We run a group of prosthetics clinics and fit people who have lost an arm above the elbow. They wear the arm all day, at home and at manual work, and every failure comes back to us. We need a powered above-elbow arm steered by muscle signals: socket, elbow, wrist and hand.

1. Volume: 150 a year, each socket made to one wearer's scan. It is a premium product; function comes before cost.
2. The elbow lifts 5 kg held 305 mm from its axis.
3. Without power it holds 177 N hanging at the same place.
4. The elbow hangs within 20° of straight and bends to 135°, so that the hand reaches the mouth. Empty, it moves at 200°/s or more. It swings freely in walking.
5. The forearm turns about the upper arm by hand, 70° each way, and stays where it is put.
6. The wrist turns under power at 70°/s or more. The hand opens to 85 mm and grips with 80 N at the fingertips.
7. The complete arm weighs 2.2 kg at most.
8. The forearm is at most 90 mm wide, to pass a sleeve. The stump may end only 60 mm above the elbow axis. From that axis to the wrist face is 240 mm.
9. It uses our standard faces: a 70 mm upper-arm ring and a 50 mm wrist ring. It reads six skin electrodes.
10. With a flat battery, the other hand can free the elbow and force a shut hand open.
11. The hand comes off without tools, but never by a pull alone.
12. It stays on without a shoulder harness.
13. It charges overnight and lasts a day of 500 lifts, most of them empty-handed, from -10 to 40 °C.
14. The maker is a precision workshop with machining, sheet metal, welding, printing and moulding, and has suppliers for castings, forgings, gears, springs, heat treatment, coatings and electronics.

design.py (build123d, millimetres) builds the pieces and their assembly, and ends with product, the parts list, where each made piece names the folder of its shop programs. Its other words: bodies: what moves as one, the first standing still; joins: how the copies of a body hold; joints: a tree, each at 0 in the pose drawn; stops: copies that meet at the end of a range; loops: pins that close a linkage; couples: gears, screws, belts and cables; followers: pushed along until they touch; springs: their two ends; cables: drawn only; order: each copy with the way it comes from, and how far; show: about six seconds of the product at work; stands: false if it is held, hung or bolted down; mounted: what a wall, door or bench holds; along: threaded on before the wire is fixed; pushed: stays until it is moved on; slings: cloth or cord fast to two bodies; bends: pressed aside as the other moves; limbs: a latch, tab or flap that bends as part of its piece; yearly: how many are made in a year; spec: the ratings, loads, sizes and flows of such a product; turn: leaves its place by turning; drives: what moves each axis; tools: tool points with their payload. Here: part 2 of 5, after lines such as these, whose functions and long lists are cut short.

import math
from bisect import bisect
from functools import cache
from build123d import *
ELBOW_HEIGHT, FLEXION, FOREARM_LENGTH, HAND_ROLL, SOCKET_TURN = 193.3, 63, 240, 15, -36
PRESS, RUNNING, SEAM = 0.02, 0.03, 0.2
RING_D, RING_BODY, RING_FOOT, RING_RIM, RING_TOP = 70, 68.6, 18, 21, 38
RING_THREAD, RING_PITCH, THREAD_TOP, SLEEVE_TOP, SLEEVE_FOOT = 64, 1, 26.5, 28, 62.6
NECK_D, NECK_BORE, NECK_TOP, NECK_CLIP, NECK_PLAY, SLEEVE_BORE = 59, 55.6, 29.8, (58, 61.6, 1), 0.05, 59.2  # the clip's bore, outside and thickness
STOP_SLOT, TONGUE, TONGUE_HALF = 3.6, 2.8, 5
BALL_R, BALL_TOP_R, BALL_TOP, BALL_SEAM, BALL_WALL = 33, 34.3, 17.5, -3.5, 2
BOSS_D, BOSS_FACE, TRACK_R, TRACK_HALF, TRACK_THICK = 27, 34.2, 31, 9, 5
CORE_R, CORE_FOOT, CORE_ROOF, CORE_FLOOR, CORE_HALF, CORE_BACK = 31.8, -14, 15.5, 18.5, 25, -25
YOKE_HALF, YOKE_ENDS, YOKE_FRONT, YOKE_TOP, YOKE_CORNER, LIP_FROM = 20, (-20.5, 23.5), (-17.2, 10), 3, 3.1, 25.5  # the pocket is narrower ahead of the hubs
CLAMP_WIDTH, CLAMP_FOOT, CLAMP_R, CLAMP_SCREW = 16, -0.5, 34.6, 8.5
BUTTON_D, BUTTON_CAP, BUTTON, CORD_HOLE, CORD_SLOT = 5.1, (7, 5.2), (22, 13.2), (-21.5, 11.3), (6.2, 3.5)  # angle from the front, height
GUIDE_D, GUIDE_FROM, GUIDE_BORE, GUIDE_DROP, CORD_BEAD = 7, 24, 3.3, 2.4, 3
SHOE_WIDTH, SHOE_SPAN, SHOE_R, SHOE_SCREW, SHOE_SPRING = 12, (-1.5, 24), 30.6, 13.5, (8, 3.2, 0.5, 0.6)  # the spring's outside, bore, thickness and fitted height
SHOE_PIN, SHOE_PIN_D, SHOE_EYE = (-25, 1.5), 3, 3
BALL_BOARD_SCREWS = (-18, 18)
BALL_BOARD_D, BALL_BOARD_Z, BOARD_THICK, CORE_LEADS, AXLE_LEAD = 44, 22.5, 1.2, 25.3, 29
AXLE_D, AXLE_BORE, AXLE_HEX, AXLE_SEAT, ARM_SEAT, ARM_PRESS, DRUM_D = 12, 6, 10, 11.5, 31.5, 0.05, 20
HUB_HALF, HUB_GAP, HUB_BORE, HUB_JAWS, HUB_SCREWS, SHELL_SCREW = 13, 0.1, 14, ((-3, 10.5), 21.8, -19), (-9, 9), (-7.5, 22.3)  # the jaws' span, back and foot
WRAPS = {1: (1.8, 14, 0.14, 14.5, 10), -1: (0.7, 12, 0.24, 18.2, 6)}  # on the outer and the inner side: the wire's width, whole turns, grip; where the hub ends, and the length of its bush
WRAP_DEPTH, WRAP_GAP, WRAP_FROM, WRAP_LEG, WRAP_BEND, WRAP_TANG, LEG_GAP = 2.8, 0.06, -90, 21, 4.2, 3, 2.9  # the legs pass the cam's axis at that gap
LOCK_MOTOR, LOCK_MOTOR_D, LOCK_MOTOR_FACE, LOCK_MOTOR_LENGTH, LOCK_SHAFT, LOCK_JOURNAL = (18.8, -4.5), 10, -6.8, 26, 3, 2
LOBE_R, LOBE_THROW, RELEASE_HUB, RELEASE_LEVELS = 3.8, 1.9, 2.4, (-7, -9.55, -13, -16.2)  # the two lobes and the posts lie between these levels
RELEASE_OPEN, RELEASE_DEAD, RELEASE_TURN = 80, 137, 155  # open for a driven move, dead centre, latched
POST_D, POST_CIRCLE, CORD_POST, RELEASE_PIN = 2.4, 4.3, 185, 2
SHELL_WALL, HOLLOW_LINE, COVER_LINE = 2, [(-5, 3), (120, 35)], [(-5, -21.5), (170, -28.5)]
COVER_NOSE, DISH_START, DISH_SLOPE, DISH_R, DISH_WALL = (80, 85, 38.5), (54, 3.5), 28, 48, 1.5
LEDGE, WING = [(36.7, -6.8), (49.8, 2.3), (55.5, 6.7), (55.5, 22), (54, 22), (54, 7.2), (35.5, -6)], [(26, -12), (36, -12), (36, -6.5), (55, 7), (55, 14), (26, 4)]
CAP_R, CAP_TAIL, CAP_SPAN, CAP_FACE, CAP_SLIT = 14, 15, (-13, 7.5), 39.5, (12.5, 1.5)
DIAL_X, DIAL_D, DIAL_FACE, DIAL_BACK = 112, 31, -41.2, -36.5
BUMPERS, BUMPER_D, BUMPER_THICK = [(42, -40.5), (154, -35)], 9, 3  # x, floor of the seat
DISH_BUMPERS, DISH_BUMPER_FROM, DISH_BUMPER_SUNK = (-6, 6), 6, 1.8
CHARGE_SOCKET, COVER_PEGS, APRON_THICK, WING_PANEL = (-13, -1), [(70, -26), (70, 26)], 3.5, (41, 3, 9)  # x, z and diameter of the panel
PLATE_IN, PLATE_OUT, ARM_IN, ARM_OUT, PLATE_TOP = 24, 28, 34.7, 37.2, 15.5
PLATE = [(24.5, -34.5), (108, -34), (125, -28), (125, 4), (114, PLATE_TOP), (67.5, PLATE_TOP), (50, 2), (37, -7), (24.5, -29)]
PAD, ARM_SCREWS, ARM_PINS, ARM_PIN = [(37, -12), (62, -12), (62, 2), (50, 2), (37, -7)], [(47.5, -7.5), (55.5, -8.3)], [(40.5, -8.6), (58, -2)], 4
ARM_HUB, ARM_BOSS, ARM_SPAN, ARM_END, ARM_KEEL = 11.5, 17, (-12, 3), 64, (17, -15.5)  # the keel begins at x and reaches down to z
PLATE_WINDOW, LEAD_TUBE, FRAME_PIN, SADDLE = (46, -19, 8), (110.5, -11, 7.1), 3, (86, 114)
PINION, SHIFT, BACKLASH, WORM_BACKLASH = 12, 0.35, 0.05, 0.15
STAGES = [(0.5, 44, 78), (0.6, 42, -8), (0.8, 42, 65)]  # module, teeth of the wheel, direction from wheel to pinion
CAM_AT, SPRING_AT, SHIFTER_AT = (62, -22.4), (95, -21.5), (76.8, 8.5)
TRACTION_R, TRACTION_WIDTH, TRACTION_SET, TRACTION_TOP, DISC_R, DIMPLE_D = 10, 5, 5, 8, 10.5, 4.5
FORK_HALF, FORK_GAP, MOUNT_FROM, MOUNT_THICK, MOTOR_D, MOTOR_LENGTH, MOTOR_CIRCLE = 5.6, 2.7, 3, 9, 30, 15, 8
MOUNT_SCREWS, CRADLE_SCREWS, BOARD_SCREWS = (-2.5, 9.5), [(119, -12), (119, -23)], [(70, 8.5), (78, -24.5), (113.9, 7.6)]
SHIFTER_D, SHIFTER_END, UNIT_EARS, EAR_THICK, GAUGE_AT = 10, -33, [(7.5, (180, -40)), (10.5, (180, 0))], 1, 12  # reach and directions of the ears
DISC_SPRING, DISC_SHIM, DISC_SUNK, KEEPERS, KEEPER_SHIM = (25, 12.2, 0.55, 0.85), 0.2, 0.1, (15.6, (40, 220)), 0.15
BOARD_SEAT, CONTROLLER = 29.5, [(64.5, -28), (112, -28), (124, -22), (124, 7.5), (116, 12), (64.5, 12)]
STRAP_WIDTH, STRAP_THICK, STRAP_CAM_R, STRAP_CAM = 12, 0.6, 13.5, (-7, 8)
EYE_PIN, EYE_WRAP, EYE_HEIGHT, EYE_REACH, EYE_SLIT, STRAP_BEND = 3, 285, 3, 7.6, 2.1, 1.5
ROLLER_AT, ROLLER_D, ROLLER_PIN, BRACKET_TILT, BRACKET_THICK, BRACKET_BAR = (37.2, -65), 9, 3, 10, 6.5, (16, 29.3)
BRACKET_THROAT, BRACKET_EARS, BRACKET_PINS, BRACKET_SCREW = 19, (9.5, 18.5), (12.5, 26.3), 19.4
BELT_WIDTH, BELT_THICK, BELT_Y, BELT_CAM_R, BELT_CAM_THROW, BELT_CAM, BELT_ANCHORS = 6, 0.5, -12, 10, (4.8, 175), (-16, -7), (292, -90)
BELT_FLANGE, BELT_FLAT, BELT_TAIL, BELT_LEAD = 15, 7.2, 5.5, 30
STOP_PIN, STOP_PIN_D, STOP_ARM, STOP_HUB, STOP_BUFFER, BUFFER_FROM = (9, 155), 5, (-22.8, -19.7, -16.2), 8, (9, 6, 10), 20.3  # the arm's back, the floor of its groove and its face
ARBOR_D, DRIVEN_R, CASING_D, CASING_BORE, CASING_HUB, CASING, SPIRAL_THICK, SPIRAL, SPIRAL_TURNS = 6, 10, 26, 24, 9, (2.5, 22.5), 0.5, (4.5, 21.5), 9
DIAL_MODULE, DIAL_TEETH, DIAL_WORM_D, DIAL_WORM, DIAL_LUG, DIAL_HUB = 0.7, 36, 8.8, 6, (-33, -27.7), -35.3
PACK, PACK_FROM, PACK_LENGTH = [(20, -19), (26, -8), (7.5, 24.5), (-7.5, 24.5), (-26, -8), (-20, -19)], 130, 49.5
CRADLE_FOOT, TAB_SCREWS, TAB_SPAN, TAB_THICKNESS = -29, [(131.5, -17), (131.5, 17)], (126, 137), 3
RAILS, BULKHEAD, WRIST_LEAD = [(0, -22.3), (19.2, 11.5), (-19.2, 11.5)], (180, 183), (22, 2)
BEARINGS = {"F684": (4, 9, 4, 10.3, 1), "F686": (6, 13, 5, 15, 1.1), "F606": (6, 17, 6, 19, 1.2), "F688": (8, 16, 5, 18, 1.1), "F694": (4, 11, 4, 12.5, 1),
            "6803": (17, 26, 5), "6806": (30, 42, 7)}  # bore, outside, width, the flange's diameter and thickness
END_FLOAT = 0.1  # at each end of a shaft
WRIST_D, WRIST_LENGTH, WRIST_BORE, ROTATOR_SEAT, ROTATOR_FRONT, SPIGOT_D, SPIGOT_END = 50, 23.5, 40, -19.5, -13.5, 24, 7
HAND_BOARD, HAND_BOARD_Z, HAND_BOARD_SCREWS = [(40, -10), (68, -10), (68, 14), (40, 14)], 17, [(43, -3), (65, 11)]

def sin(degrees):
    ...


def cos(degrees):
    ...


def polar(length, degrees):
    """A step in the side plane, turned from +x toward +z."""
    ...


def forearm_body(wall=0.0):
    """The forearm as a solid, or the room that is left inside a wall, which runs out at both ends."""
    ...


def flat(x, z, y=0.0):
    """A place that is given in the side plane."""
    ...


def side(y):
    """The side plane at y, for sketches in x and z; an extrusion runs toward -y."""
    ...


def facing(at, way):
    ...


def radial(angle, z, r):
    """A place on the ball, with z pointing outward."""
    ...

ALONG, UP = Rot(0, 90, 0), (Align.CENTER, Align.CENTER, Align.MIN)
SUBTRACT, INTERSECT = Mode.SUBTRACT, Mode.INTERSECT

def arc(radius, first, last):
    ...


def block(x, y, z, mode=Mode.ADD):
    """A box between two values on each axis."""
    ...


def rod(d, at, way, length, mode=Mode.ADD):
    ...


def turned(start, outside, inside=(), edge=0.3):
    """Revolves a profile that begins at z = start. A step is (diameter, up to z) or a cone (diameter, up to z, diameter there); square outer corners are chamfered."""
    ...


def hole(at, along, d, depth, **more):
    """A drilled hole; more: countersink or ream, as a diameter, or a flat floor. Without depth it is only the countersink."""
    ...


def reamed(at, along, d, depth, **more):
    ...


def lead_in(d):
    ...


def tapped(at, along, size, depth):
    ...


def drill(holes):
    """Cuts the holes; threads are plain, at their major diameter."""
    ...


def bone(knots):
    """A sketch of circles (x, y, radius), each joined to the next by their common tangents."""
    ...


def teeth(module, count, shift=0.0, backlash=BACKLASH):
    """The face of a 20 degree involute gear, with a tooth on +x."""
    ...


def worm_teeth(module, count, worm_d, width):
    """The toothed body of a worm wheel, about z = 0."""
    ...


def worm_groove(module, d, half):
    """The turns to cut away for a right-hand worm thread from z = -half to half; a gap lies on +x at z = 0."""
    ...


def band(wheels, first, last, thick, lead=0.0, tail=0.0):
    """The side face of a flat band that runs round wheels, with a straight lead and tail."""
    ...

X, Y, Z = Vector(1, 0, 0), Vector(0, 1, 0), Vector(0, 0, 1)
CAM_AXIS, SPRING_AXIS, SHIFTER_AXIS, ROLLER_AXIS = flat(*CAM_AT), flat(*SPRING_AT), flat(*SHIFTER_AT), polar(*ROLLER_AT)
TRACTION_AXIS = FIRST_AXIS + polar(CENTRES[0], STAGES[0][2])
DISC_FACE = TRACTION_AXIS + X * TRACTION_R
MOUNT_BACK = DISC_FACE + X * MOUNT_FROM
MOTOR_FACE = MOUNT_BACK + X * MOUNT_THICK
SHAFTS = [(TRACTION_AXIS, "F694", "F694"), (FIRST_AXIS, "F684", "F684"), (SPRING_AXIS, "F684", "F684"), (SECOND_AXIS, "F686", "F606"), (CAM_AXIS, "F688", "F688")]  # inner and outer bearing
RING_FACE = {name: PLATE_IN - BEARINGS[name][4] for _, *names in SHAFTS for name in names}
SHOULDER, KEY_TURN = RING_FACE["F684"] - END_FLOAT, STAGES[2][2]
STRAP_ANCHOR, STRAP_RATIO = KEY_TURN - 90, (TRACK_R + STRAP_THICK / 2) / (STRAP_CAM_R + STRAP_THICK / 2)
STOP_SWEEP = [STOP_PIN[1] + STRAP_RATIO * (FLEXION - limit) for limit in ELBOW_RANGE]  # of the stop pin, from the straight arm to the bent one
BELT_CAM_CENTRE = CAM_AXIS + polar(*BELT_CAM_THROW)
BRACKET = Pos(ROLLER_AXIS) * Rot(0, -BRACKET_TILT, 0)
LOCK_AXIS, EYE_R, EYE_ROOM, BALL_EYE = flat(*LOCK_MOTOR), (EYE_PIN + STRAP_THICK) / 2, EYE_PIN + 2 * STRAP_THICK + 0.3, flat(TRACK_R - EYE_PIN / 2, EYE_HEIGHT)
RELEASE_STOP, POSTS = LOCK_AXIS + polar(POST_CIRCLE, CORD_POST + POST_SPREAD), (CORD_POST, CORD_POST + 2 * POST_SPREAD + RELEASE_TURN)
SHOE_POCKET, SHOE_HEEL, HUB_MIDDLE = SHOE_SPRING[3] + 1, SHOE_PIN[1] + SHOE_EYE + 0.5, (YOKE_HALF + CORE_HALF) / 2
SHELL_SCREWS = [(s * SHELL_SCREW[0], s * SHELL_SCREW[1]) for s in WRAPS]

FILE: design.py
def strap_track(radius, half, mode):
    """A sector of a drum about the elbow axis, from the front of the ball round its underside."""
    with BuildSketch(side(half)) as sector:
        Circle(radius)
        Polygon((0, 0), (40, 0), (40, -40), (-40, -40), (-40, -21), align=None, mode=INTERSECT)
    return extrude(sector.sketch, 2 * half, mode=mode)


def make_upper_shell():
    """Open at the front, so that it spreads over the core from above, and its lower edge snaps under the core's waist."""
    with BuildPart() as shell:
        waist, foot, lip = math.sqrt(BALL_R ** 2 - BALL_SEAM ** 2), BALL_SEAM + 0.3, CORE_R - 0.5
        with BuildSketch(Plane.XZ):
            with BuildLine():
                ThreePointArc((waist, foot), (BALL_TOP_R - 0.5, 7), (BALL_TOP_R, BALL_TOP))
                Polyline((BALL_TOP_R, BALL_TOP), (CORE_R, BALL_TOP), (CORE_R, 4.5), (lip - 0.5, 0.5), (lip - 0.5, foot), (waist, foot))
            make_face()
        revolve(axis=Axis.Z)
        for s in (-1, 1):
            rod(BOSS_D, Y * s * 29.5, Y * s, BOSS_FACE - 29.5)
        block((-20, 20), (-40, 40), (-20, foot), SUBTRACT)
        with BuildPart(mode=SUBTRACT):
            turned(foot, [(2 * CORE_R + 0.2, foot + 1.5, 2 * lip), (2 * lip, 2.6), (2 * lip, 4.9, 2 * CORE_R + 0.4), (2 * CORE_R + 0.4, BALL_TOP)], edge=0)
        rod(BOSS_D - 3, -Y * 40, Y, 80, SUBTRACT)
        half = CLAMP_WIDTH / 2 + SEAM
        block((25, 40), (-half, half), (CLAMP_FOOT, BALL_TOP), SUBTRACT)
        block((25, 40), (-STRAP_WIDTH / 2 - 0.5, STRAP_WIDTH / 2 + 0.5), (BALL_SEAM, 0), SUBTRACT)
        with BuildSketch(Plane(radial(*CORD_HOLE, 28))):
            RectangleRounded(*CORD_SLOT, 0.8)
        with BuildSketch(Plane(radial(*BUTTON, 28))):
            SlotOverall(BUTTON_CAP[0] + 0.3, BUTTON_CAP[1] + 0.3)
        extrude(amount=10, mode=SUBTRACT)
        with BuildSketch(Plane.YZ.offset(-28)):
            with Locations((0, SHOE_SCREW)):
                SlotOverall(13, 4.6)
        extrude(amount=-10, mode=SUBTRACT)
    return shell.part


def make_lower_shell():
    """The strap's track is a thick arch inside it, whose ends stand against the core. It is screwed to the lock's hubs."""
    with BuildPart() as shell:
        Sphere(BALL_R)
        with BuildPart(mode=SUBTRACT):
            Sphere(BALL_R - BALL_WALL)
            block((-35, 35), (-TRACK_HALF, TRACK_HALF), (-35, 35), SUBTRACT)
            rod(2 * (TRACK_R - TRACK_THICK), -Y * TRACK_HALF, Y, 2 * TRACK_HALF)
            for x, y in SHELL_SCREWS:
                rod(8, (x, y, CORE_FOOT), -Z, 20, SUBTRACT)
        with BuildPart(mode=SUBTRACT):
            strap_track(BALL_R + 1, STRAP_WIDTH / 2 + 0.5, Mode.ADD)
            rod(2 * TRACK_R, -Y * 10, Y, 20, SUBTRACT)
        for s in (-1, 1):
            rod(BOSS_D, Y * s * 29, Y * s, BOSS_FACE - 29)
            rod(BOSS_D - 3, Y * s * 27, Y * s, 10, SUBTRACT)
        block((-35, 35), (-35, 35), (BALL_SEAM + 0.2, 35), SUBTRACT)
        for x, y in SHELL_SCREWS:
            rod(2.8, (x, y, CORE_FOOT), -Z, 20, SUBTRACT)
            rod(5, (x, y, CORE_FOOT - 3), -Z, 20, SUBTRACT)
    return shell.part


SHOE_HOLES = [tapped((-CORE_R, 0, SHOE_SCREW), X, 4, 8), reamed(flat(*SHOE_PIN, SHOE_WIDTH / 2), -Y, SHOE_PIN_D + 0.05, SHOE_WIDTH + 2)]


def make_friction_shoe():
    """A lever on a pin through its foot. The friction screw bears on a disc spring in the core and presses the lip into the bearing sleeve: up to 260 N, about 4 N m."""
    with BuildPart() as shoe:
        rod(2 * SHOE_R, Z * SHOE_SPAN[0], Z, RING_FOOT - 0.3 - SHOE_SPAN[0])
        rod(SLEEVE_BORE, Z * SHOE_SPAN[0], Z, SHOE_SPAN[1] - SHOE_SPAN[0])
        block((SHOE_PIN[0] + SHOE_EYE, -35), (-SHOE_WIDTH / 2, SHOE_WIDTH / 2), (-5, RING_TOP), INTERSECT)
        block((CORE_BACK - 0.4, 0), (-SHOE_WIDTH, SHOE_WIDTH), (SHOE_HEEL - 0.5, RING_TOP), SUBTRACT)
        drill(SHOE_HOLES)
    return shoe.part


CLAMP_HOLES = [hole((CLAMP_R, 0, CLAMP_SCREW), -X, 4.3, 4.5, countersink=8.4)]


def make_strap_clamp():
    """Shuts the strap's eye in the core; its tongue is the stop of the rotation."""
    with BuildPart() as clamp:
        rod(2 * CLAMP_R, Z * (CLAMP_FOOT + SEAM), Z, BALL_TOP - CLAMP_FOOT - SEAM)
        with BuildSketch(Plane.XY.offset(BALL_TOP)):
            SlotArc(arc(RING_THREAD / 2, -TONGUE_HALF, TONGUE_HALF), TONGUE)
        extrude(amount=RING_RIM - BALL_TOP - 0.7)
        block((TRACK_R + STRAP_THICK, 40), (-CLAMP_WIDTH / 2, CLAMP_WIDTH / 2), (-5, RING_TOP), INTERSECT)
        drill(CLAMP_HOLES)
    return clamp.part


AXLE_HOLES = [hole((0, -AXLE_D / 2, AXLE_LEAD), Y, 4, 4.5)]  # the flat cable enters here
DRUM = [s * (WRAPS[s][3] - HUB_GAP) for s in (-1, 1)]


def make_axle():
    """Hollow, with the lock's drum between the hubs. Only the outer hinge arm sits on a hexagon; the inner one has a round seat, and so takes its angle from the cassette."""
    with BuildPart() as axle:
        turned(-ARM_OUT, [(AXLE_SEAT + ARM_PRESS, -ARM_SEAT), (AXLE_D - RUNNING, DRUM[0]), (DRUM_D, DRUM[1]), (AXLE_D - RUNNING, ARM_OUT)], [(AXLE_BORE, ARM_OUT)], 0.1)
        with BuildPart(mode=SUBTRACT):
            rod(AXLE_D + 2, Z * ARM_SEAT, Z, ARM_OUT - ARM_SEAT)
            hexagon(AXLE_HEX + ARM_PRESS, ARM_SEAT, ARM_OUT, SUBTRACT)
        drill(AXLE_HOLES)
    return axle.part


WRAP_R = (DRUM_D + WRAP_DEPTH) / 2
LOCK_WAY, LEG_SPREAD = math.degrees(math.atan2(LOCK_AXIS.Z, LOCK_AXIS.X)), math.degrees(math.acos((DRUM_D / 2 - LEG_GAP) / LOCK_AXIS.length))
LEG_NORMALS = {s: round(LOCK_WAY + s * LEG_SPREAD) for s in WRAPS}  # where each leg leaves the drum, and the way that it is lifted
WRAP_ANGLES = {s: 360 * WRAPS[s][1] + (WRAP_FROM - 90 - s * (LEG_NORMALS[s] - 90)) % 360 for s in WRAPS}
WRAP_STARTS = {s: YOKE_HALF - (WRAPS[s][0] + WRAP_GAP) / 2 for s in WRAPS}
TANG_CENTRE = polar(WRAP_R + WRAP_BEND, WRAP_FROM)
TANG_PATH = ([(TANG_CENTRE, WRAP_BEND)], WRAP_FROM + 180, WRAP_FROM + 270)
JAW_FACES = {s: YOKE_HALF - WRAPS[s][0] - 0.3 for s in WRAPS}
HUB_HOLES = [reamed(Y * CORE_HALF, -Y, HUB_BORE - PRESS, 13, **lead_in(HUB_BORE)), *(tapped((x, HUB_MIDDLE, CORE_ROOF), -Z, 3, 6.5) for x in HUB_SCREWS), tapped((*SHELL_SCREW, CORE_FOOT), Z, 2.5, 6)]


def hub_outline():
    half = HUB_HALF - RUNNING
    with BuildSketch() as outline:
        Polygon((-half, CORE_ROOF), (-half, -9), (2.5 - half, CORE_FOOT), (half - 2.5, CORE_FOOT), (half, -9), (half, CORE_ROOF), align=None)
        with Locations((0, CORE_ROOF)):  # way for the cables
            Circle(3.2, mode=SUBTRACT)
    return outline.sketch


def lock_hub(s):
    """A pillow block in the core's notch, drawn for the outer side. Its bush lies under the place where the spring crosses to the drum, and takes that pull of 4.7 kN with 35 MPa.
    Two turns of the spring lie on it, and the tang in a channel between two jaws, which take the 1.6 kN that are left."""
    (back, front), behind, foot = HUB_JAWS
    with BuildPart() as hub:
        extrude(side(CORE_HALF) * hub_outline(), CORE_HALF - YOKE_HALF, -Y)
        with BuildSketch(side(behind)):
            Polygon((back, -10), (back, foot + 1.5), (back + 1.5, foot), (front - 1.5, foot), (front, foot + 1.5), (front, -10), align=None)
        extrude(amount=behind - JAW_FACES[s])
        rod(DRUM_D + 2 * WRAP_DEPTH + 0.5, Y * YOKE_HALF, -Y, 5, SUBTRACT)
        extrude(band(*TANG_PATH, WRAP_DEPTH + 0.2, WRAP_TANG + 4).moved(Pos(Y * YOKE_HALF)), 5, -Y, mode=SUBTRACT)
        rod(DRUM_D, Y * YOKE_HALF, -Y, YOKE_HALF - WRAPS[s][3])
        drill(HUB_HOLES)
    return hub.part


def make_lock_hub():
    return lock_hub(1)


def make_flexion_hub():
    return lock_hub(-1)


def wrap_spring(s):
    """Flat wire, as it sits on hub and drum, drawn for the outer side. Its bore is ground after hardening to within 0.02. The grip is uniform, so all turns let go together when the leg is lifted."""
    width, angle = WRAPS[s][0], WRAP_ANGLES[s]
    pitch, end = width + WRAP_GAP, WRAP_FROM - angle
    with BuildPart() as spring:
        for k, done in enumerate(range(0, angle, 360)):
            coil = Edge.make_helix(pitch, pitch * min(360, angle - done) / 360, WRAP_R, lefthand=True).moved(Location(Plane(Y * (WRAP_STARTS[s] - k * pitch), x_dir=polar(1, WRAP_FROM), z_dir=-Y)))
            add(Solid.sweep(wire_section(coil @ 0, WRAP_FROM, width), coil, is_frenet=True))
        extrude(band(*TANG_PATH, WRAP_DEPTH, WRAP_TANG).moved(Pos(Y * WRAP_STARTS[s])), width / 2, both=True)
        add(Solid.extrude(wire_section(coil @ 1, end, width), polar(WRAP_LEG, end - 90)))
    return spring.part


def wire_section(at, outward, width):
    return Face.make_rect(WRAP_DEPTH, width, Plane(at, x_dir=polar(1, outward), z_dir=polar(1, outward + 90)))


def make_wrap_spring():
    """Holds against straightening. It grips with 0.36 N m, and a load winds its 12.1 turns on the drum shut: they hold 65 N m with the widest bore and a friction of 0.07. The wire bears 990 MPa at 177 N."""
    return wrap_spring(1)


def make_flexion_spring():
    """Holds against bending. It grips with 0.24 N m, and its 10.1 turns on the drum hold 19 N m with the widest bore and a friction of 0.07: the forearm and 5 kg, upside down."""
    return wrap_spring(-1)


RELEASE_BORE, RELEASE_FLAT = LOCK_SHAFT + RUNNING, LOCK_SHAFT / 2 - 0.48


def make_release_cam():
    """Two lobes lift both legs, with 0.09 N m at most; two posts stop it on a pin. For a driven move the motor holds it short of dead centre, and without current the legs turn it back in 0.06 s.
    For free swing it turns past dead centre and stays there without current, until the motor or a tug at the cord, which is tied to a post, brings it back."""
    with BuildPart() as cam:
        for s, face, back in zip(WRAPS, RELEASE_LEVELS, RELEASE_LEVELS[1:]):
            lobe, post = polar(LOBE_THROW, LEG_NORMALS[s] + RELEASE_DEAD), polar(POST_CIRCLE, CORD_POST)
            with BuildSketch(side(face)):
                add(bone([(0, 0, RELEASE_HUB), (lobe.X, lobe.Z, LOBE_R)]))
                add(bone([(0, 0, RELEASE_HUB), (post.X, post.Z, POST_D / 2)]))
            extrude(amount=face - back)
        for angle in POSTS:
            rod(POST_D, polar(POST_CIRCLE, angle) + Y * RELEASE_LEVELS[2], -Y, RELEASE_LEVELS[2] - RELEASE_LEVELS[3])
        with BuildSketch(side(0)):
            Circle(RELEASE_BORE / 2)
            with Locations((RELEASE_FLAT + 1, 0)):
                Rectangle(2, 4, mode=SUBTRACT)
        extrude(amount=20, mode=SUBTRACT)
    return cam.part


def make_cord_guide():
    """A keyhole. A pull of 5 mm and 25 N opens the lock and draws the cord's bead out of the bore; it drops in front of the slot and keeps the lock open, until the cord is lifted."""
    with BuildPart() as guide:
        turned(GUIDE_FROM, [(GUIDE_D, CORE_R - 0.9)])
        with BuildSketch(Plane.XY.offset(GUIDE_FROM)):
            SlotCenterToCenter(GUIDE_DROP, 1.2)
            with Locations((-GUIDE_DROP / 2, 0)):
                Circle(GUIDE_BORE / 2)
        extrude(amount=CORE_R - GUIDE_FROM, mode=SUBTRACT)
    return guide.part


CAM_LIP, CAM_EYE = (CAM_AXIS + polar(r, STRAP_ANCHOR) for r in (STRAP_CAM_R - STRAP_BEND, EYE_REACH))
STRAP_PATH = ([(BALL_EYE.rotate(Axis.Y, FLEXION - 90), -EYE_R), (Vector(), -TRACK_R - STRAP_THICK / 2), (ROLLER_AXIS, (ROLLER_D + STRAP_THICK) / 2), (CAM_AXIS, -STRAP_CAM_R - STRAP_THICK / 2),
               (CAM_LIP + polar(0.05, STRAP_ANCHOR), -STRAP_BEND - STRAP_THICK / 2), (CAM_EYE, -EYE_R)], EYE_WRAP - FLEXION, STRAP_ANCHOR + 180 - EYE_WRAP)


def make_strap():
    """UHMWPE webbing that breaks at 4 kN, five times the drive's peak: from the core under the ball, round the guide roller, onto the strap cam.
    Each end is an eye round a pin, too thick for the slit that it lies behind; the sewn tails are left off"""
    with BuildPart() as strap:
        extrude(band(*STRAP_PATH, STRAP_THICK), STRAP_WIDTH / 2, both=True)
    return strap.part


# The cassette

def hinge_arm_holes(s):
    bore = AXLE_HEX if s > 0 else AXLE_SEAT - 0.2
    return [*(hole(flat(x, z, s * ARM_OUT), -Y * s, 3.4, 4, countersink=6.8) for x, z in ARM_SCREWS), *(reamed(flat(x, z, s * ARM_IN), Y * s, ARM_PIN + PRESS, 4.5) for x, z in ARM_PINS),
            hole(Y * s * ARM_SEAT, Y * s, bore, 7, countersink=bore + 1)]


def hinge_arm(s):
    """Two dowels carry the moment into the plate on side s, and the shell bears on its keel. The outer arm is pressed onto the axle's hexagon, with 300 MPa on the flats at 177 N.
    The inner one is pressed on last, along two guide pins in the cassette's dowel holes; with retaining compound its round seat holds 40 N m, against its share of 28."""
    (low, high), (keel, foot) = ARM_SPAN, ARM_KEEL
    with BuildPart() as arm:
        with BuildSketch(side(s * ARM_OUT)):
            Polygon((0, -ARM_HUB), (keel, -ARM_HUB), (keel - ARM_HUB - foot, foot), (ARM_END - 4, foot), (ARM_END, low), (ARM_END, high), (0, high), align=None)
            Circle(ARM_HUB)
            fillet([v for v in vertices() if v.X > 5], 2.1)
        extrude(amount=s * (ARM_OUT - ARM_IN))
        rod(ARM_BOSS, Y * s * ARM_SEAT, Y * s, ARM_IN - ARM_SEAT)
        drill(hinge_arm_holes(s))
        if s > 0:
            hexagon(AXLE_HEX, -ARM_OUT, ARM_OUT, SUBTRACT, Plane.XZ)
        else:
            rod(AXLE_SEAT, (0, 0, 0), -Y, ARM_OUT, SUBTRACT)
    return arm.part


def make_outer_arm():
    return hinge_arm(1)


def make_inner_arm():
    return hinge_arm(-1)


FRAME_SCREWS = [*(flat(MOUNT_BACK.X + MOUNT_THICK / 2, z) for z in MOUNT_SCREWS), ROLLER_AXIS + polar(BRACKET_SCREW, BRACKET_TILT)]
FRAME_PINS = [(FRAME_SCREWS[0] + FRAME_SCREWS[1]) / 2, *(ROLLER_AXIS + polar(x, BRACKET_TILT) for x in BRACKET_PINS)]
UNIT_SCREWS = [axis + polar(reach, angle) for axis, (reach, angles) in zip((SHIFTER_AXIS, SPRING_AXIS), UNIT_EARS) for angle in angles]


def plate_holes(s):
    out, way, seats = s * PLATE_OUT, -Y * s, [(axis, BEARINGS[names[s > 0]]) for axis, *names in SHAFTS]
    holes = [*(reamed(axis + Y * out, way, size[1] - PRESS / 2, 6) for axis, size in seats), *(hole(flat(x, z, out), way, d, 5) for x, z, d in (PLATE_WINDOW, LEAD_TUBE)),
             *(hole(at + Y * out, way, 3.4, 5, countersink=6.8) for at in (*FRAME_SCREWS, *(flat(*at) for at in CRADLE_SCREWS))),
             *(reamed(at + Y * out, way, FRAME_PIN + PRESS, 6) for at in FRAME_PINS),
             *(tapped(flat(x, z, s * ARM_IN), way, 3, 12) for x, z in ARM_SCREWS), *(reamed(flat(x, z, s * ARM_IN), way, ARM_PIN - PRESS, 12.5) for x, z in ARM_PINS),
             *(hole((x, y, PLATE_TOP), -Z, 2.4, 3.1) for x, y in COVER_PEGS if y * s > 0),
             *(hole(axis + Y * s * PLATE_IN, -way, size[0], 0, **lead_in(size[1])) for axis, size in seats)]
    if s > 0:
        return holes + [tapped(flat(x, z, BOARD_SEAT), way, 2, 6.5) for x, z in BOARD_SCREWS]
    return holes + [hole(SHIFTER_AXIS + Y * out, way, SHIFTER_D + 0.1, 5), *(tapped(at + Y * out, way, 2, 5) for at in UNIT_SCREWS)]


def frame_plate(s):
    """A side of the cassette, dowelled to motor mount and roller bracket; the shell rests on its top edge. The outer one carries the controller, the inner one the ratio actuator and the damper."""
    with BuildPart() as plate:
        for outline, top in ((PLATE, PLATE_OUT), (PAD, ARM_IN)):
            with BuildSketch(side(s * PLATE_IN)):
                Polygon(*outline, align=None)
                if top == PLATE_OUT:
                    fillet([v for v in vertices() if v.Y < -15 or v.X > 60], 2)
            extrude(amount=s * (PLATE_IN - top))
        for x, z in BOARD_SCREWS if s > 0 else ():
            rod(5, flat(x, z, PLATE_OUT), Y, BOARD_SEAT - PLATE_OUT)
        drill(plate_holes(s))
    return plate.part


def make_outer_plate():
    return frame_plate(1)


def make_inner_plate():
    return frame_plate(-1)


BRACKET_GAP, BRACKET_FORK = STRAP_WIDTH / 2 + 0.6, STRAP_WIDTH / 2 + 4.5
COVER_SCREW = (BUMPERS[0][0] - ROLLER_AXIS.X - BRACKET_THICK / 2 * sin(BRACKET_TILT)) / cos(BRACKET_TILT)

BRACKET_HOLES = [reamed(Y * BRACKET_FORK, -Y, ROLLER_PIN - PRESS, 2 * BRACKET_FORK + 2), *(tapped((BRACKET_SCREW, s * PLATE_IN, 0), -Y * s, 3, 7) for s in (-1, 1)),
                 *(reamed((x, s * PLATE_IN, 0), -Y * s, FRAME_PIN - PRESS, 7) for x in BRACKET_PINS for s in (-1, 1)),
                 tapped(flat(COVER_SCREW, -BRACKET_THICK / 2) - polar(0.5, 90 - BRACKET_TILT), polar(1, 90 - BRACKET_TILT), 3, 9)]


def make_roller_bracket():
    """A cross bar with a fork for the guide roller, and an ear at each end for the dowels that take the strap's pull; that pull bends the fork under the strain gauge."""
    with BuildPart() as bracket:
        with BuildSketch():
            half = [(BRACKET_THROAT, BRACKET_GAP), (-3, BRACKET_GAP), (-3, BRACKET_FORK), (BRACKET_BAR[0], BRACKET_FORK), (BRACKET_BAR[0], BRACKET_EARS[1]), BRACKET_EARS,
                    (BRACKET_EARS[0], PLATE_IN), (BRACKET_BAR[1], PLATE_IN)]
            Polygon(*[(x, -y) for x, y in half], *half[::-1], align=None)
            fillet([v for v in vertices() if BRACKET_EARS[0] + 1 < v.X < BRACKET_BAR[1] - 1], 2.2)
        extrude(amount=BRACKET_THICK / 2, both=True)
        drill(BRACKET_HOLES)
    return bracket.part


def make_guide_roller():
    with BuildPart() as roller:
        turned(-BRACKET_GAP + 0.1, [(ROLLER_D, BRACKET_GAP - 0.1)], [(ROLLER_PIN + 0.05, BRACKET_GAP - 0.1)], 0.2)
    return roller.part


MOTOR_SCREWS = [Vector(0, MOTOR_CIRCLE * cos(a), MOTOR_CIRCLE * sin(a)) for a in (45, 135, 225, 315)]
KEEPER_SCREWS = [Vector(0, KEEPERS[0] * cos(a), KEEPERS[0] * sin(a)) for a in KEEPERS[1]]
THRUST_DEPTH = DISC_SUNK + BEARINGS["6803"][2] + DISC_SPRING[3] + DISC_SHIM
MOUNT_HOLES = [hole((0, 0, 0), X, 7, MOUNT_THICK + 1), *(hole(at + X * THRUST_DEPTH, X, 3.4, 4, countersink=6.8) for at in MOTOR_SCREWS),
               *(tapped((MOUNT_THICK / 2, s * PLATE_IN, z - DISC_FACE.Z), -Y * s, 3, 7) for z in MOUNT_SCREWS for s in (-1, 1)),
               *(reamed(FRAME_PINS[0] - MOUNT_BACK + Y * s * PLATE_IN, -Y * s, FRAME_PIN - PRESS, 7) for s in (-1, 1)), *(tapped(at, X, 3, 6) for at in KEEPER_SCREWS)]


def make_motor_mount():
    """Ties the plates. The disc's bearing slides in its pocket on a disc spring that is pressed to the flat of its curve, 375 to 400 N: the peak of 24 N m asks a traction coefficient of 0.073.
    Under that load shaft, bearings and plays give 0.13. The keepers stand on shims that are picked to let the bearing follow 0.25, so they touch it only while the wheel lies in the dimple."""
    with BuildPart() as mount:
        with BuildSketch(Plane.YZ):
            Polygon((-PLATE_IN, -15), (PLATE_IN, -15), (PLATE_IN, 6), (12, 15), (-12, 15), (-PLATE_IN, 6), align=None)
        extrude(amount=MOUNT_THICK)
        rod(BEARINGS["6803"][1] + 0.02, (0, 0, 0), X, THRUST_DEPTH, SUBTRACT)
        drill(MOUNT_HOLES)
    return mount.part


MOTOR_HEX, DISC_SEAT = 3, (MOUNT_FROM + DISC_SUNK, MOUNT_FROM + DISC_SUNK + BEARINGS["6803"][2])


def make_traction_disc():
    """The driving face of the variable transmission. It runs in traction grease. The dimple would take the wheel 0.32 deep, further than the keepers let the disc follow, and the forearm swings free."""
    with BuildPart() as disc:
        turned(0, [(2 * DISC_R, MOUNT_FROM - 0.5), (19, DISC_SEAT[0]), (BEARINGS["6803"][0] + PRESS / 2, DISC_SEAT[1])], [(DIMPLE_D, 0.6), (0, DISC_SEAT[1])], 0.25)
        with BuildSketch():
            RegularPolygon(MOTOR_HEX / 2 + 0.05, 6, major_radius=False)
        extrude(amount=10, mode=SUBTRACT)
    return disc.part


def keyway(bore, width, depth):
    """Cuts a keyway on +x through a hub."""
    block((0, bore / 2 + depth), (-width / 2, width / 2), (-50, 50), SUBTRACT)


def keyseat(d, width, depth, start, end):
    with BuildSketch(Plane.YZ.offset(d / 2)) as seat:
        with Locations((0, (start + end) / 2)):
            SlotOverall(end - start, width, rotation=90)
    extrude(seat.sketch, -depth, mode=SUBTRACT)


SLIDE_D, SLIDE_KEY, CAM_KEY = 8, (2, 1.2, 0.9, -2.5, 2.5), (3, 1.8, 1.4, -16, 16)  # width, depth in shaft and hub, from, to; the cam's is a size up, for 9.7 N m
SLIDE_SEAT = (SLIDE_KEY[0] + 0.04, *SLIDE_KEY[1:3], -3, 24.5)  # open at one end; the key travels with the wheel


def make_traction_wheel():
    with BuildPart() as wheel:
        turned(-TRACTION_WIDTH / 2, [(2 * TRACTION_R + 1, TRACTION_WIDTH / 2)], [(SLIDE_D, TRACTION_WIDTH / 2)])
        Sphere(TRACTION_R, mode=INTERSECT)
        keyway(SLIDE_D, SLIDE_SEAT[0], SLIDE_KEY[2])
    return wheel.part


PINIONS = [(-22.5, -17), (16, 22.5), (7.5, 16.5)]  # from, to along each shaft
WHEELS = [(-22, -17.5, 5), (16.5, 21.5, 7), (8, 16, 8)]  # from, to, bore
SHAFT_STEPS = [([(4, -SHOULDER), (5, PINIONS[0][0])], [(5, -11), (5, -6, SLIDE_D - RUNNING), (SLIDE_D - RUNNING, 20), (5.4, SHOULDER), (4, 27)]),
               ([(4, -SHOULDER), (WHEELS[0][2] + PRESS, WHEELS[0][1]), (6, PINIONS[1][0])], [(5.4, SHOULDER), (4, 27)]),
               ([(6, END_FLOAT - RING_FACE["F686"]), (7.5, PINIONS[2][0])], [(WHEELS[1][2] + PRESS, RING_FACE["F606"] - END_FLOAT), (6, 28)])]


def pinion_shaft(stage):
    with BuildPart() as shaft:
        before, after = SHAFT_STEPS[stage]
        turned(-after[-1][1], before, edge=0.2)
        turned(PINIONS[stage][1], after, edge=0.2)
        for z, (d, _) in zip(PINIONS[stage], (before[-1], after[0])):
            rod(d, Z * (z - 0.2), Z, 0.4)
        extrude(teeth(STAGES[stage][0], PINION, SHIFT).moved(Pos(0, 0, PINIONS[stage][0])), PINIONS[stage][1] - PINIONS[stage][0], Z)
        if stage == 0:
            keyseat(SLIDE_D, *SLIDE_SEAT[:2], *SLIDE_SEAT[3:])
    return shaft.part


def make_traction_shaft():
    return pinion_shaft(0)


def make_first_shaft():
    return pinion_shaft(1)


def make_second_shaft():
    return pinion_shaft(2)


WEB_HOLES = [[], [(7.5, 4.5)], [(10.2, 6.5)]]  # circle and diameter of the six holes that lighten a wheel


def wheel_holes(stage):
    start, end, _ = WHEELS[stage]
    return [hole(Vector(r, 0, end).rotate(Axis.Z, a), -Z, d, end - start + 1) for r, d in WEB_HOLES[stage] for a in range(30, 360, 60)]


def gear_wheel(stage):
    (module, count, _), (start, end, bore) = STAGES[stage], WHEELS[stage]
    with BuildPart() as wheel:
        extrude(teeth(module, count, -SHIFT).moved(Pos(0, 0, start)), end - start, Z)
        rod(bore, Z * start, Z, end - start, SUBTRACT)
        chamfer([e for e in edges().filter_by(GeomType.CIRCLE) if abs(e.radius - bore / 2) < 0.01], 0.3)
        drill(wheel_holes(stage))
        if stage == 2:
            keyway(bore, CAM_KEY[0], CAM_KEY[2])
    return wheel.part


def make_first_wheel():
    return gear_wheel(0)


def make_second_wheel():
    return gear_wheel(1)


def make_output_wheel():
    return gear_wheel(2)


FORK_HOLES = [reamed(TRACTION_AXIS + Y * FORK_HALF, -Y, SLIDE_D, 2 * FORK_HALF + 1.5), tapped(SHIFTER_AXIS + Y * FORK_HALF, -Y, 3, 2 * FORK_HALF + 1)]


def make_shift_fork():
    """The nut of the ratio actuator; its cheeks ride on the traction shaft, and move the wheel across the disc."""
    with BuildPart() as fork:
        extrude(side(FORK_HALF) * bone([(*SHIFTER_AT, 3.2), (TRACTION_AXIS.X, TRACTION_AXIS.Z, 6.5)]), 2 * FORK_HALF, -Y)
        block((TRACTION_AXIS.X - TRACTION_R - 0.5, 110), (-FORK_GAP, FORK_GAP), (-10, 30), SUBTRACT)
        drill(FORK_HOLES)
    return fork.part


def make_cam_shaft():
    with BuildPart() as shaft:
        turned(-PLATE_OUT, [(WHEELS[2][2], PLATE_OUT)])
        keyseat(WHEELS[2][2], *CAM_KEY[:2], *CAM_KEY[3:])
    return shaft.part


def on_cam(length, angle, z=0.0):
    """A place on a piece of the cam shaft, whose keyway is on +x, from its direction in the forearm."""
    return Vector(length, 0, z).rotate(Axis.Z, KEY_TURN - angle)


STRAP_CAM_HOLES = [hole(on_cam(STOP_PIN[0], STOP_PIN[1] + a, STRAP_CAM[1]), -Z, STOP_PIN_D + 0.1, 16) for a in (-45, 0, 45, 90)]  # one takes the stop pin, the others lighten it


def make_strap_cam():
    """The strap runs over a round lip into a slit, behind which its eye lies."""
    with BuildPart() as cam:
        turned(STRAP_CAM[0], [(2 * STRAP_CAM_R, STRAP_CAM[1])], [(WHEELS[2][2], STRAP_CAM[1])])
        keyway(WHEELS[2][2], CAM_KEY[0], CAM_KEY[2])
        with BuildSketch(Plane.XY.offset(STRAP_CAM[0])):
            with Locations((-STRAP_BEND - EYE_SLIT / 2, EYE_REACH + 5)):
                SlotCenterToCenter(10, EYE_SLIT, rotation=90)
            with Locations((-STRAP_BEND, STRAP_CAM_R)):
                Rectangle(2 * STRAP_BEND - 0.02, 2 * STRAP_BEND)
            with Locations((0, STRAP_CAM_R - STRAP_BEND)):
                Circle(STRAP_BEND, mode=SUBTRACT)
            with Locations((0, EYE_REACH)):
                Circle(EYE_ROOM / 2)
        extrude(amount=STRAP_CAM[1] - STRAP_CAM[0], mode=SUBTRACT)
        drill(STRAP_CAM_HOLES)
    return cam.part


BELT_CAM_HOLES = [reamed(Z * BELT_CAM[0], Z, WHEELS[2][2], 11), {**tapped(on_cam(*BELT_CAM_THROW, BELT_Y) + on_cam(BELT_CAM_R, BELT_ANCHORS[0]), on_cam(-1, BELT_ANCHORS[0]), 3, 4.3), "depth": 5.1},
                  reamed(on_cam(*STOP_PIN, BELT_CAM[0]), Z, STOP_PIN_D - PRESS, 11)]


def make_belt_cam():
    """Eccentric: the belt's lever is 14.6 at a right angle and 5.6 with the arm hanging. Its flange guides the strap. The stop pin is pressed through it, and reaches on into the strap cam."""
    with BuildPart() as cam:
        rod(2 * BELT_CAM_R, on_cam(*BELT_CAM_THROW, BELT_CAM[0]), Z, BELT_CAM[1] - BELT_CAM[0])
        rod(2 * BELT_FLANGE, Z * BELT_CAM[1], -Z, 1.5)
        drill(BELT_CAM_HOLES)
        keyway(WHEELS[2][2], CAM_KEY[0], CAM_KEY[2])
    return cam.part


SPACER_D, BUFFER_SEAT = 10.5, BRACKET * Pos(BUFFER_FROM + STOP_BUFFER[0] / 2, (STOP_ARM[0] + STOP_ARM[2]) / 2, BRACKET_THICK / 2)
STOP_GROOVE = arc(STOP_PIN[0], STOP_SWEEP[1] - 2, STOP_SWEEP[0] - 1.1)
STOP_ARM_HOLES = [reamed(Y * STOP_ARM[2], -Y, SPACER_D + 0.1, 8.5)]


def make_stop_arm():
    """Rocks on the cam shaft. When the arm is straight, the stop pin meets the end of its groove and presses its tail into the buffer, which gives 5 degrees at the elbow.
    Buffer and strap take 5 J up to the lock's 57 N m; then the pin bears 740 MPa, its seat 320 and the tail 330."""
    nose = polar(STOP_PIN[0], sum(STOP_SWEEP) / 2 + 180)
    knee, toe = ((BUFFER_SEAT * Pos(x, 0, STOP_BUFFER[2] + 2.5)).position - CAM_AXIS for x in (STOP_BUFFER[0] + 1, 2 - STOP_BUFFER[0] / 2))
    with BuildPart() as arm:
        with BuildSketch(side(STOP_ARM[2])):
            add(bone([(nose.X, nose.Z, 3.8), (0, 0, STOP_HUB), (knee.X, knee.Z, 3.5)]))
            add(bone([(knee.X, knee.Z, 2.5), (toe.X, toe.Z, 2.5)]))
        extrude(amount=STOP_ARM[2] - STOP_ARM[0])
        with BuildSketch(side(STOP_ARM[2])):
            SlotArc(STOP_GROOVE, STOP_PIN_D + 0.4)
        extrude(amount=STOP_ARM[2] - STOP_ARM[1], mode=SUBTRACT)
        drill(STOP_ARM_HOLES)
    return arm.part


def make_stop_buffer():
    """90 Shore A; it is pressed to 55% at most."""
    with BuildPart() as buffer:
        Box(*STOP_BUFFER, align=UP)
    return buffer.part


BELT_EDGE = flat(math.sqrt((DRIVEN_R - STRAP_BEND) ** 2 - (BELT_FLAT - STRAP_BEND) ** 2) + 0.07, STRAP_BEND - BELT_FLAT)  # the centre of the rounded edge of the arbor's flat
BELT_PATH = ([(BELT_CAM_CENTRE, -BELT_CAM_R - BELT_THICK / 2), (SPRING_AXIS, -DRIVEN_R - BELT_THICK / 2), (SPRING_AXIS + BELT_EDGE, -STRAP_BEND - BELT_THICK / 2)],
             BELT_ANCHORS[0] + BELT_LEAD - 90, BELT_ANCHORS[1] - 90)


def make_belt():
    """With the arm straight it still wraps the arbor by 100 degrees, ahead of a washer that clamps it on a flat."""
    with BuildPart() as belt:
        extrude(band(*BELT_PATH, BELT_THICK, tail=BELT_EDGE.X + BELT_TAIL), BELT_WIDTH / 2, both=True)
        for (centre, r), angle in zip(BELT_PATH[0], BELT_ANCHORS):
            rod(3, centre, polar(1, angle), 1 - r, SUBTRACT)
    return belt.part


ARBOR_HOLES = [tapped((0, BELT_FLAT, BELT_Y), -Y, 3, 5.5)]
DAMPER_END, HOOK_SLOT = -33, (1.5, 1.8)


def make_spring_arbor():
    """The balancer's driven disc, with the arbor that the spiral spring hooks into."""
    with BuildPart() as arbor:
        turned(DAMPER_END, [(4, -SHOULDER), (5.4, BELT_Y - 4), (2 * DRIVEN_R, BELT_Y + 4), (12, -CASING[0] - 0.1), (ARBOR_D - RUNNING, CASING[1]), (5.4, SHOULDER), (4, 27)], edge=0.2)
        keyseat(ARBOR_D, *HOOK_SLOT, SPIRAL[0] - 0.8, SPIRAL[1] + 0.8)
        block((1.5, 3), (-3, 3), (DAMPER_END, -PLATE_OUT), SUBTRACT)
        with BuildSketch(Plane.XY.offset(BELT_Y)) as drum:
            Circle(DRIVEN_R + 0.01)
            with Locations((0, BELT_FLAT - DRIVEN_R)):
                Rectangle(3 * DRIVEN_R, 2 * DRIVEN_R, mode=INTERSECT)
            fillet([v for v in vertices() if v.Y > 1], STRAP_BEND + 0.05)
        extrude(drum.sketch, 50, both=True, mode=INTERSECT)
        drill(ARBOR_HOLES)
    return arbor.part


def make_spring_casing():
    """The dial's wheel sits on its hexagon. Four slots catch the spring's nose again a quarter turn after it slips."""
    with BuildPart() as casing:
        turned(-CASING[0], [(CASING_HUB + 1, CASING[0]), (CASING_BORE, CASING[0] + 1, CASING_D), (CASING_D, CASING[1])], [(ARBOR_D, SPIRAL[0] - 0.3), (CASING_BORE, CASING[1])])
        with BuildPart(mode=SUBTRACT):
            rod(CASING_HUB + 3, -Z * CASING[0], Z, 2 * CASING[0])
            hexagon(CASING_HUB, -CASING[0], CASING[0], SUBTRACT)
        for out in (X, Y, -X, -Y):
            with BuildSketch(Plane(out * (CASING_BORE / 2 - 1), x_dir=Z.cross(out), z_dir=out)):
                with Locations((0, SPIRAL[1])):
                    SlotCenterToCenter(2 * (SPIRAL[1] - SPIRAL[0]), HOOK_SLOT[0], rotation=90)
            extrude(amount=3, mode=SUBTRACT)
    return casing.part


def make_dial_wheel():
    with BuildPart() as wheel:
        add(worm_teeth(DIAL_MODULE, DIAL_TEETH, DIAL_WORM_D, 2 * CASING[0]))
        hexagon(CASING_HUB + 0.05, -5, 5, SUBTRACT)
    return wheel.part


DIAL_STEM, DIAL_RING, DIAL_GROOVE = 5, (6, 3), [DIAL_LUG[0] - SPRING_AXIS.Z - drop for drop in (0.85, 0.05)]


def dial_worm_blank():
    with BuildPart() as blank:
        foot = DIAL_HUB - SPRING_AXIS.Z
        turned(foot - DIAL_RING[1] - 0.2, [(DIAL_STEM, foot), (6 - RUNNING, DIAL_GROOVE[0]), (DIAL_STEM, DIAL_GROOVE[1]), (6 - RUNNING, -DIAL_WORM), (DIAL_WORM_D + 2 * DIAL_MODULE, DIAL_WORM)], edge=0.25)
    return blank.part


def make_dial_worm():
    """Locks itself. The wound spring lifts it with 48 N, against the clip in its groove, which runs on the flange of a bush."""
    with BuildPart() as worm:
        add(dial_worm_blank())
        for groove in worm_groove(DIAL_MODULE, DIAL_WORM_D, DIAL_WORM):
            add(groove, mode=SUBTRACT)
    return worm.part


DIAL_BORE = DIAL_RING[1] + 0.4
DIAL_HOLES = [reamed(Z * DIAL_HUB, -Z, DIAL_RING[0], DIAL_BORE)]


def make_dial():
    """Three wings for the fingers. A tolerance ring is its slip coupling: winding takes 0.09 N m, and it slips at 0.7."""
    with BuildPart() as dial:
        turned(DIAL_FACE, [(DIAL_D, DIAL_BACK), (10, DIAL_HUB)], [(0, DIAL_FACE + 0.8), (0.2, DIAL_HUB - DIAL_BORE, DIAL_RING[0] - 0.2), (DIAL_RING[0] - 0.2, DIAL_HUB)], 0.5)
        drill(DIAL_HOLES)
        with BuildSketch(Plane.XY.offset(DIAL_FACE)):
            with PolarLocations(14.5, 3):
                Circle(10)
            Circle(DIAL_D / 2 - 1.2, mode=INTERSECT)
        extrude(amount=3.2, mode=SUBTRACT)
    return dial.part


def pack_outline(play=0.0):
    with BuildSketch() as outline:
        Polygon(*PACK, align=None)
        fillet(vertices(), 4)
        if play:
            offset(amount=play)
    return outline.sketch


CRADLE_HOLES = [reamed(flat(DIAL_X, DIAL_LUG[0] + 1), Z, 7 - PRESS, 6)]


def make_cradle():
    """Holds the cells between three rails, whose tips rest in the bulkhead; carries the dial's worm, and keeps the shell from sliding off the cassette."""
    with BuildPart() as cradle:
        back = PACK_FROM - 3
        extrude(Plane.YZ.offset(back) * pack_outline(2.5), 9, X)
        block((back, PACK_FROM + 6), (-PLATE_IN, PLATE_IN), (CRADLE_FOOT, -10))
        for s in (-1, 1):
            block((CRADLE_SCREWS[0][0] - 4, back), (s * (PLATE_IN - 7), s * PLATE_IN), (-28, -8))
        block((DIAL_X, back + 3), (-6, 6), DIAL_LUG)
        block((DIAL_X + 6.5, back), (-6, 6), (DIAL_LUG[1], -20))
        rod(10, flat(DIAL_X, DIAL_LUG[0]), Z, DIAL_LUG[1] - DIAL_LUG[0])
        block((0, DIAL_X - 4.8), (-6, 6), DIAL_LUG, SUBTRACT)
        block((0, DIAL_X + 5), (-6, 6), (DIAL_LUG[0], DIAL_LUG[0] + 1), SUBTRACT)
        for y, z in RAILS:
            rod(6.6, (back, y, z), X, BULKHEAD[0] - back)
            add(Solid.make_cone(2, 1.4, 4, Plane((BULKHEAD[0], y, z), z_dir=X)))
        rod(8, flat(BUMPERS[1][0], BUMPERS[1][1] + 5), Z, 9)
        extrude(Plane.YZ.offset(PACK_FROM) * pack_outline(0.1), 60, X, mode=SUBTRACT)
        rod(MOTOR_D + 2, MOTOR_FACE, X, PACK_FROM - MOTOR_FACE.X - 1.6, SUBTRACT)
        drill(CRADLE_HOLES)
        rod(2.3, flat(*BUMPERS[1]), Z, 14, SUBTRACT)
        for x, y in TAB_SCREWS:
            rod(4, (x, y, CRADLE_FOOT), Z, 5.5, SUBTRACT)
        for (x, z), s in ((at, s) for at in CRADLE_SCREWS for s in (-1, 1)):
            rod(4, flat(x, z, s * PLATE_IN), -Y * s, 5.5, SUBTRACT)
    return cradle.part


def board(outline, screws):
    with BuildPart() as bare:
        extrude(outline, BOARD_THICK, Z)
        with Locations(*screws):
            Hole(1.1)
    return bare.part


CONTROLLER_EDGE, CONTROLLER_SCREWS = ([(x, -z) for x, z in points] for points in (CONTROLLER, BOARD_SCREWS))


def make_controller_board():
    return board(Face(Wire.make_polygon(CONTROLLER_EDGE)), CONTROLLER_SCREWS)


def make_ball_board():
    return board(Face(Wire.make_circle(BALL_BOARD_D / 2)), [(0, y) for y in BALL_BOARD_SCREWS])


def make_hand_board():
    return board(Face(Wire.make_polygon(HAND_BOARD)), HAND_BOARD_SCREWS)


# The forearm's covers

def beyond_line(line, reach, lift=0.0):
    """All that lies up to reach above (or below) a line in the side plane."""
    (x0, z0), (x1, z1) = line
    return Solid.extrude(Face(Wire.make_polygon([flat(x, z + lift, -50) for x, z in ((x0, z0), (x1, z1), (x1, z1 + reach), (x0, z0 + reach))])), Y * 100)


def cover_room(play):
    """The room of the underside cover, with its rounded nose."""
    centre, length, half = COVER_NOSE
    with BuildPart() as room:
        with BuildSketch():
            with Locations((centre, 0)):
                Ellipse(length + play, half + play)
            with Locations((centre / 2 - 5, 0)):
                Rectangle(centre + 10, 90)
        extrude(amount=-60)
        add(beyond_line(COVER_LINE, -40, play), mode=INTERSECT)
    return room.part


def cap_outline(play=0.0):
    with BuildSketch() as outline:
        Circle(CAP_R + play)
        with Locations((CAP_TAIL / 2, sum(CAP_SPAN) / 2)):
            Rectangle(CAP_TAIL + 2 * play, CAP_SPAN[1] - CAP_SPAN[0] + 2 * play)
    return outline.sketch


def make_forearm_shell():
    """One tube from the cheeks to the wrist, cut to the wearer's length. It slides over the cassette. The hand's load goes through two saddles onto the plates, and through the cheeks up against
    the keels of the hinge arms, behind which a lip hooks so that they can't splay. Two tabs under the cover only keep it on."""
    with BuildPart() as shell:
        add(forearm_body())
        add(forearm_body(SHELL_WALL), mode=SUBTRACT)
        with BuildPart():
            for s in (-1, 1):
                block((CAP_TAIL, ARM_END + 2), (s * (ARM_IN + 0.5), s * 45), (ARM_KEEL[1], 30))
                block((CAP_TAIL + SEAM, ARM_END + 2), (s * (ARM_IN - 1.5), s * 45), (ARM_KEEL[1] - 4.5, ARM_SPAN[0] - 2 * SEAM))
                block(SADDLE, (s * (PLATE_IN + 0.3), s * 45), (PLATE_TOP + 0.05, 30))
            block(BULKHEAD, (-45, 45), (-45, 45))
            add(forearm_body(1), mode=INTERSECT)
        rod(WRIST_D + 3, X * FOREARM_LENGTH, -X, WRIST_LENGTH)
        rod(WRIST_D + 0.2, X * FOREARM_LENGTH, -X, WRIST_LENGTH, SUBTRACT)
        add(beyond_line(HOLLOW_LINE, 40), mode=SUBTRACT)
        add(cover_room(SEAM), mode=SUBTRACT)
        for wall, low, inner in ((1, -26.4, 26), (SHELL_WALL + 0.3, CRADLE_FOOT - TAB_THICKNESS, 12)):
            with BuildPart():
                for s in (-1, 1):
                    block(TAB_SPAN, (s * inner, s * 45), (low, -22.5))
                block(TAB_SPAN, (-PLATE_IN - 0.3, PLATE_IN + 0.3), (CRADLE_FOOT, 0), SUBTRACT)
                add(forearm_body(wall), mode=INTERSECT)
        for x, y in TAB_SCREWS:
            rod(3.4, (x, y, CRADLE_FOOT), -Z, TAB_THICKNESS, SUBTRACT)
        extrude(side(50) * cap_outline(SEAM), 100, -Y, mode=SUBTRACT)
        block((0, CAP_TAIL + SEAM), (-50, 50), (0, 20), SUBTRACT)
        block((0, CAP_SLIT[0]), (-50, 50), (CAP_SPAN[0] - CAP_SLIT[1], CAP_SPAN[0]), SUBTRACT)
        for s in (-1, 1):
            block((0, ARM_END + 2), (s * (ARM_IN - SEAM), s * (ARM_OUT + SEAM)), (ARM_KEEL[1] - 0.05, ARM_SPAN[1] + SEAM), SUBTRACT)
        block((0, ARM_END + 2), (0, ARM_OUT + 0.7), (-8, 1.5), SUBTRACT)  # way for the flat cable
        for (y, z), d in (((0, 0), 26), (WRIST_LEAD, 6.5), *((at, 4.4) for at in RAILS)):
            rod(d, (BULKHEAD[0], y, z), X, BULKHEAD[1] - BULKHEAD[0], SUBTRACT)
    return shell.part


def make_underside_cover():
    with BuildPart() as cover:
        add(forearm_body())
        add(forearm_body(SHELL_WALL), mode=SUBTRACT)
        add(cover_room(0), mode=INTERSECT)
        tops = (ROLLER_AXIS + polar(COVER_SCREW, BRACKET_TILT) - polar(BRACKET_THICK / 2, 90 + BRACKET_TILT)).Z, BUMPERS[1][1] + 5
        with BuildPart():
            for (x, floor), top, tilt in zip(BUMPERS, tops, (BRACKET_TILT, 0)):
                rod(BUMPER_D + 3, flat(x, floor + 1.5), -Z, 8)
                rod(8.6, flat(x, floor), Z, top - floor + 1)
                rod(12, flat(x, top), polar(1, 90 + tilt), 3, SUBTRACT)
            add(forearm_body(1), mode=INTERSECT)
        with BuildPart(mode=SUBTRACT):  # the shield, and the dish round the dial
            with BuildSketch(Plane.XY.offset(-30)):
                Ellipse(81, 22)
                with Locations((DIAL_X, 0)):
                    Ellipse(22.5, 20)
            extrude(amount=-20)
            add(forearm_body(0.6), mode=SUBTRACT)
        rod(DIAL_D + 0.8, flat(DIAL_X, -30), -Z, 20, SUBTRACT)
        rod(ROLLER_D + 2 * STRAP_THICK + 0.8, ROLLER_AXIS - Y * BRACKET_GAP, Y, 2 * BRACKET_GAP, SUBTRACT)  # room for the strap
        for x, floor in BUMPERS:
            rod(BUMPER_D, flat(x, floor), -Z, 10, SUBTRACT)
            rod(6, flat(x, floor), Z, 2.6, SUBTRACT)
            rod(3.3, flat(x, floor), Z, 15, SUBTRACT)
    return cover.part


def make_bumper():
    with BuildPart() as bumper:
        Cylinder(BUMPER_D / 2 - 0.1, BUMPER_THICK, align=UP)
    return bumper.part


DISH_SEATS = [facing(flat(*DISH_START, y) + polar(DISH_BUMPER_FROM, DISH_SLOPE) - polar(DISH_BUMPER_SUNK, DISH_SLOPE + 90), polar(1, DISH_SLOPE + 90)) for y in DISH_BUMPERS]


def make_hollow_cover():
    """Dished, so that the socket sinks into it as the arm bends, and lands on two bumpers. Its apron carries the socket for the charger's angled plug, its wings hide plates and hinge arms."""
    with BuildPart() as cover:
        centre, way = flat(*DISH_START) + polar(DISH_R, 90 + DISH_SLOPE) - polar(40, DISH_SLOPE), polar(1, DISH_SLOPE)
        rod(2 * (DISH_R + DISH_WALL), centre, way, 100)
        block((DISH_START[0], DISH_START[0] + APRON_THICK), (-PLATE_IN + 0.4, PLATE_IN - 0.4), (-5.5, 15))
        for x, y in COVER_PEGS:
            rod(5, (x, y, PLATE_TOP), Z, 10)
            rod(2.1, (x, y, PLATE_TOP), -Z, 2.8)
        with Locations(*(place * Pos(0, 0, -1.5) for place in DISH_SEATS)):
            Cylinder(BUMPER_D / 2 + 1.2, 4, align=UP)
        block((DISH_START[0], 110), (-45, 45), (-10, 40), INTERSECT)
        for s in (-1, 1):
            for outline, inner, outer in ((LEDGE, PLATE_IN - 1.6, ARM_IN - SEAM), (WING, ARM_IN - 1.5, ARM_IN - SEAM)):
                extrude(Face(Wire.make_polygon([flat(x, z, s * inner) for x, z in outline])), outer - inner, Y * s)
        rod(2 * DISH_R, centre, way, 100, SUBTRACT)
        with Locations(*DISH_SEATS):
            Cylinder(BUMPER_D / 2, 4, align=UP, mode=SUBTRACT)
        add(beyond_line(HOLLOW_LINE, 40, -0.3), mode=SUBTRACT)
        add(forearm_body(SHELL_WALL + 0.3), mode=INTERSECT)
        for s in (-1, 1):
            block((0, ARM_END + 3), (s * (ARM_IN - SEAM), s * 45), (-10, 40), SUBTRACT)
            with BuildSketch(side(s * (ARM_IN - 1.5))):  # the seam of a round panel
                with Locations(WING_PANEL[:2]):
                    Circle(WING_PANEL[2] / 2)
                    Circle(WING_PANEL[2] / 2 - 0.6, mode=SUBTRACT)
            extrude(amount=-s * 0.4, mode=SUBTRACT)
        rod(6.1, (DISH_START[0], *CHARGE_SOCKET), X, APRON_THICK, SUBTRACT)
    return cover.part
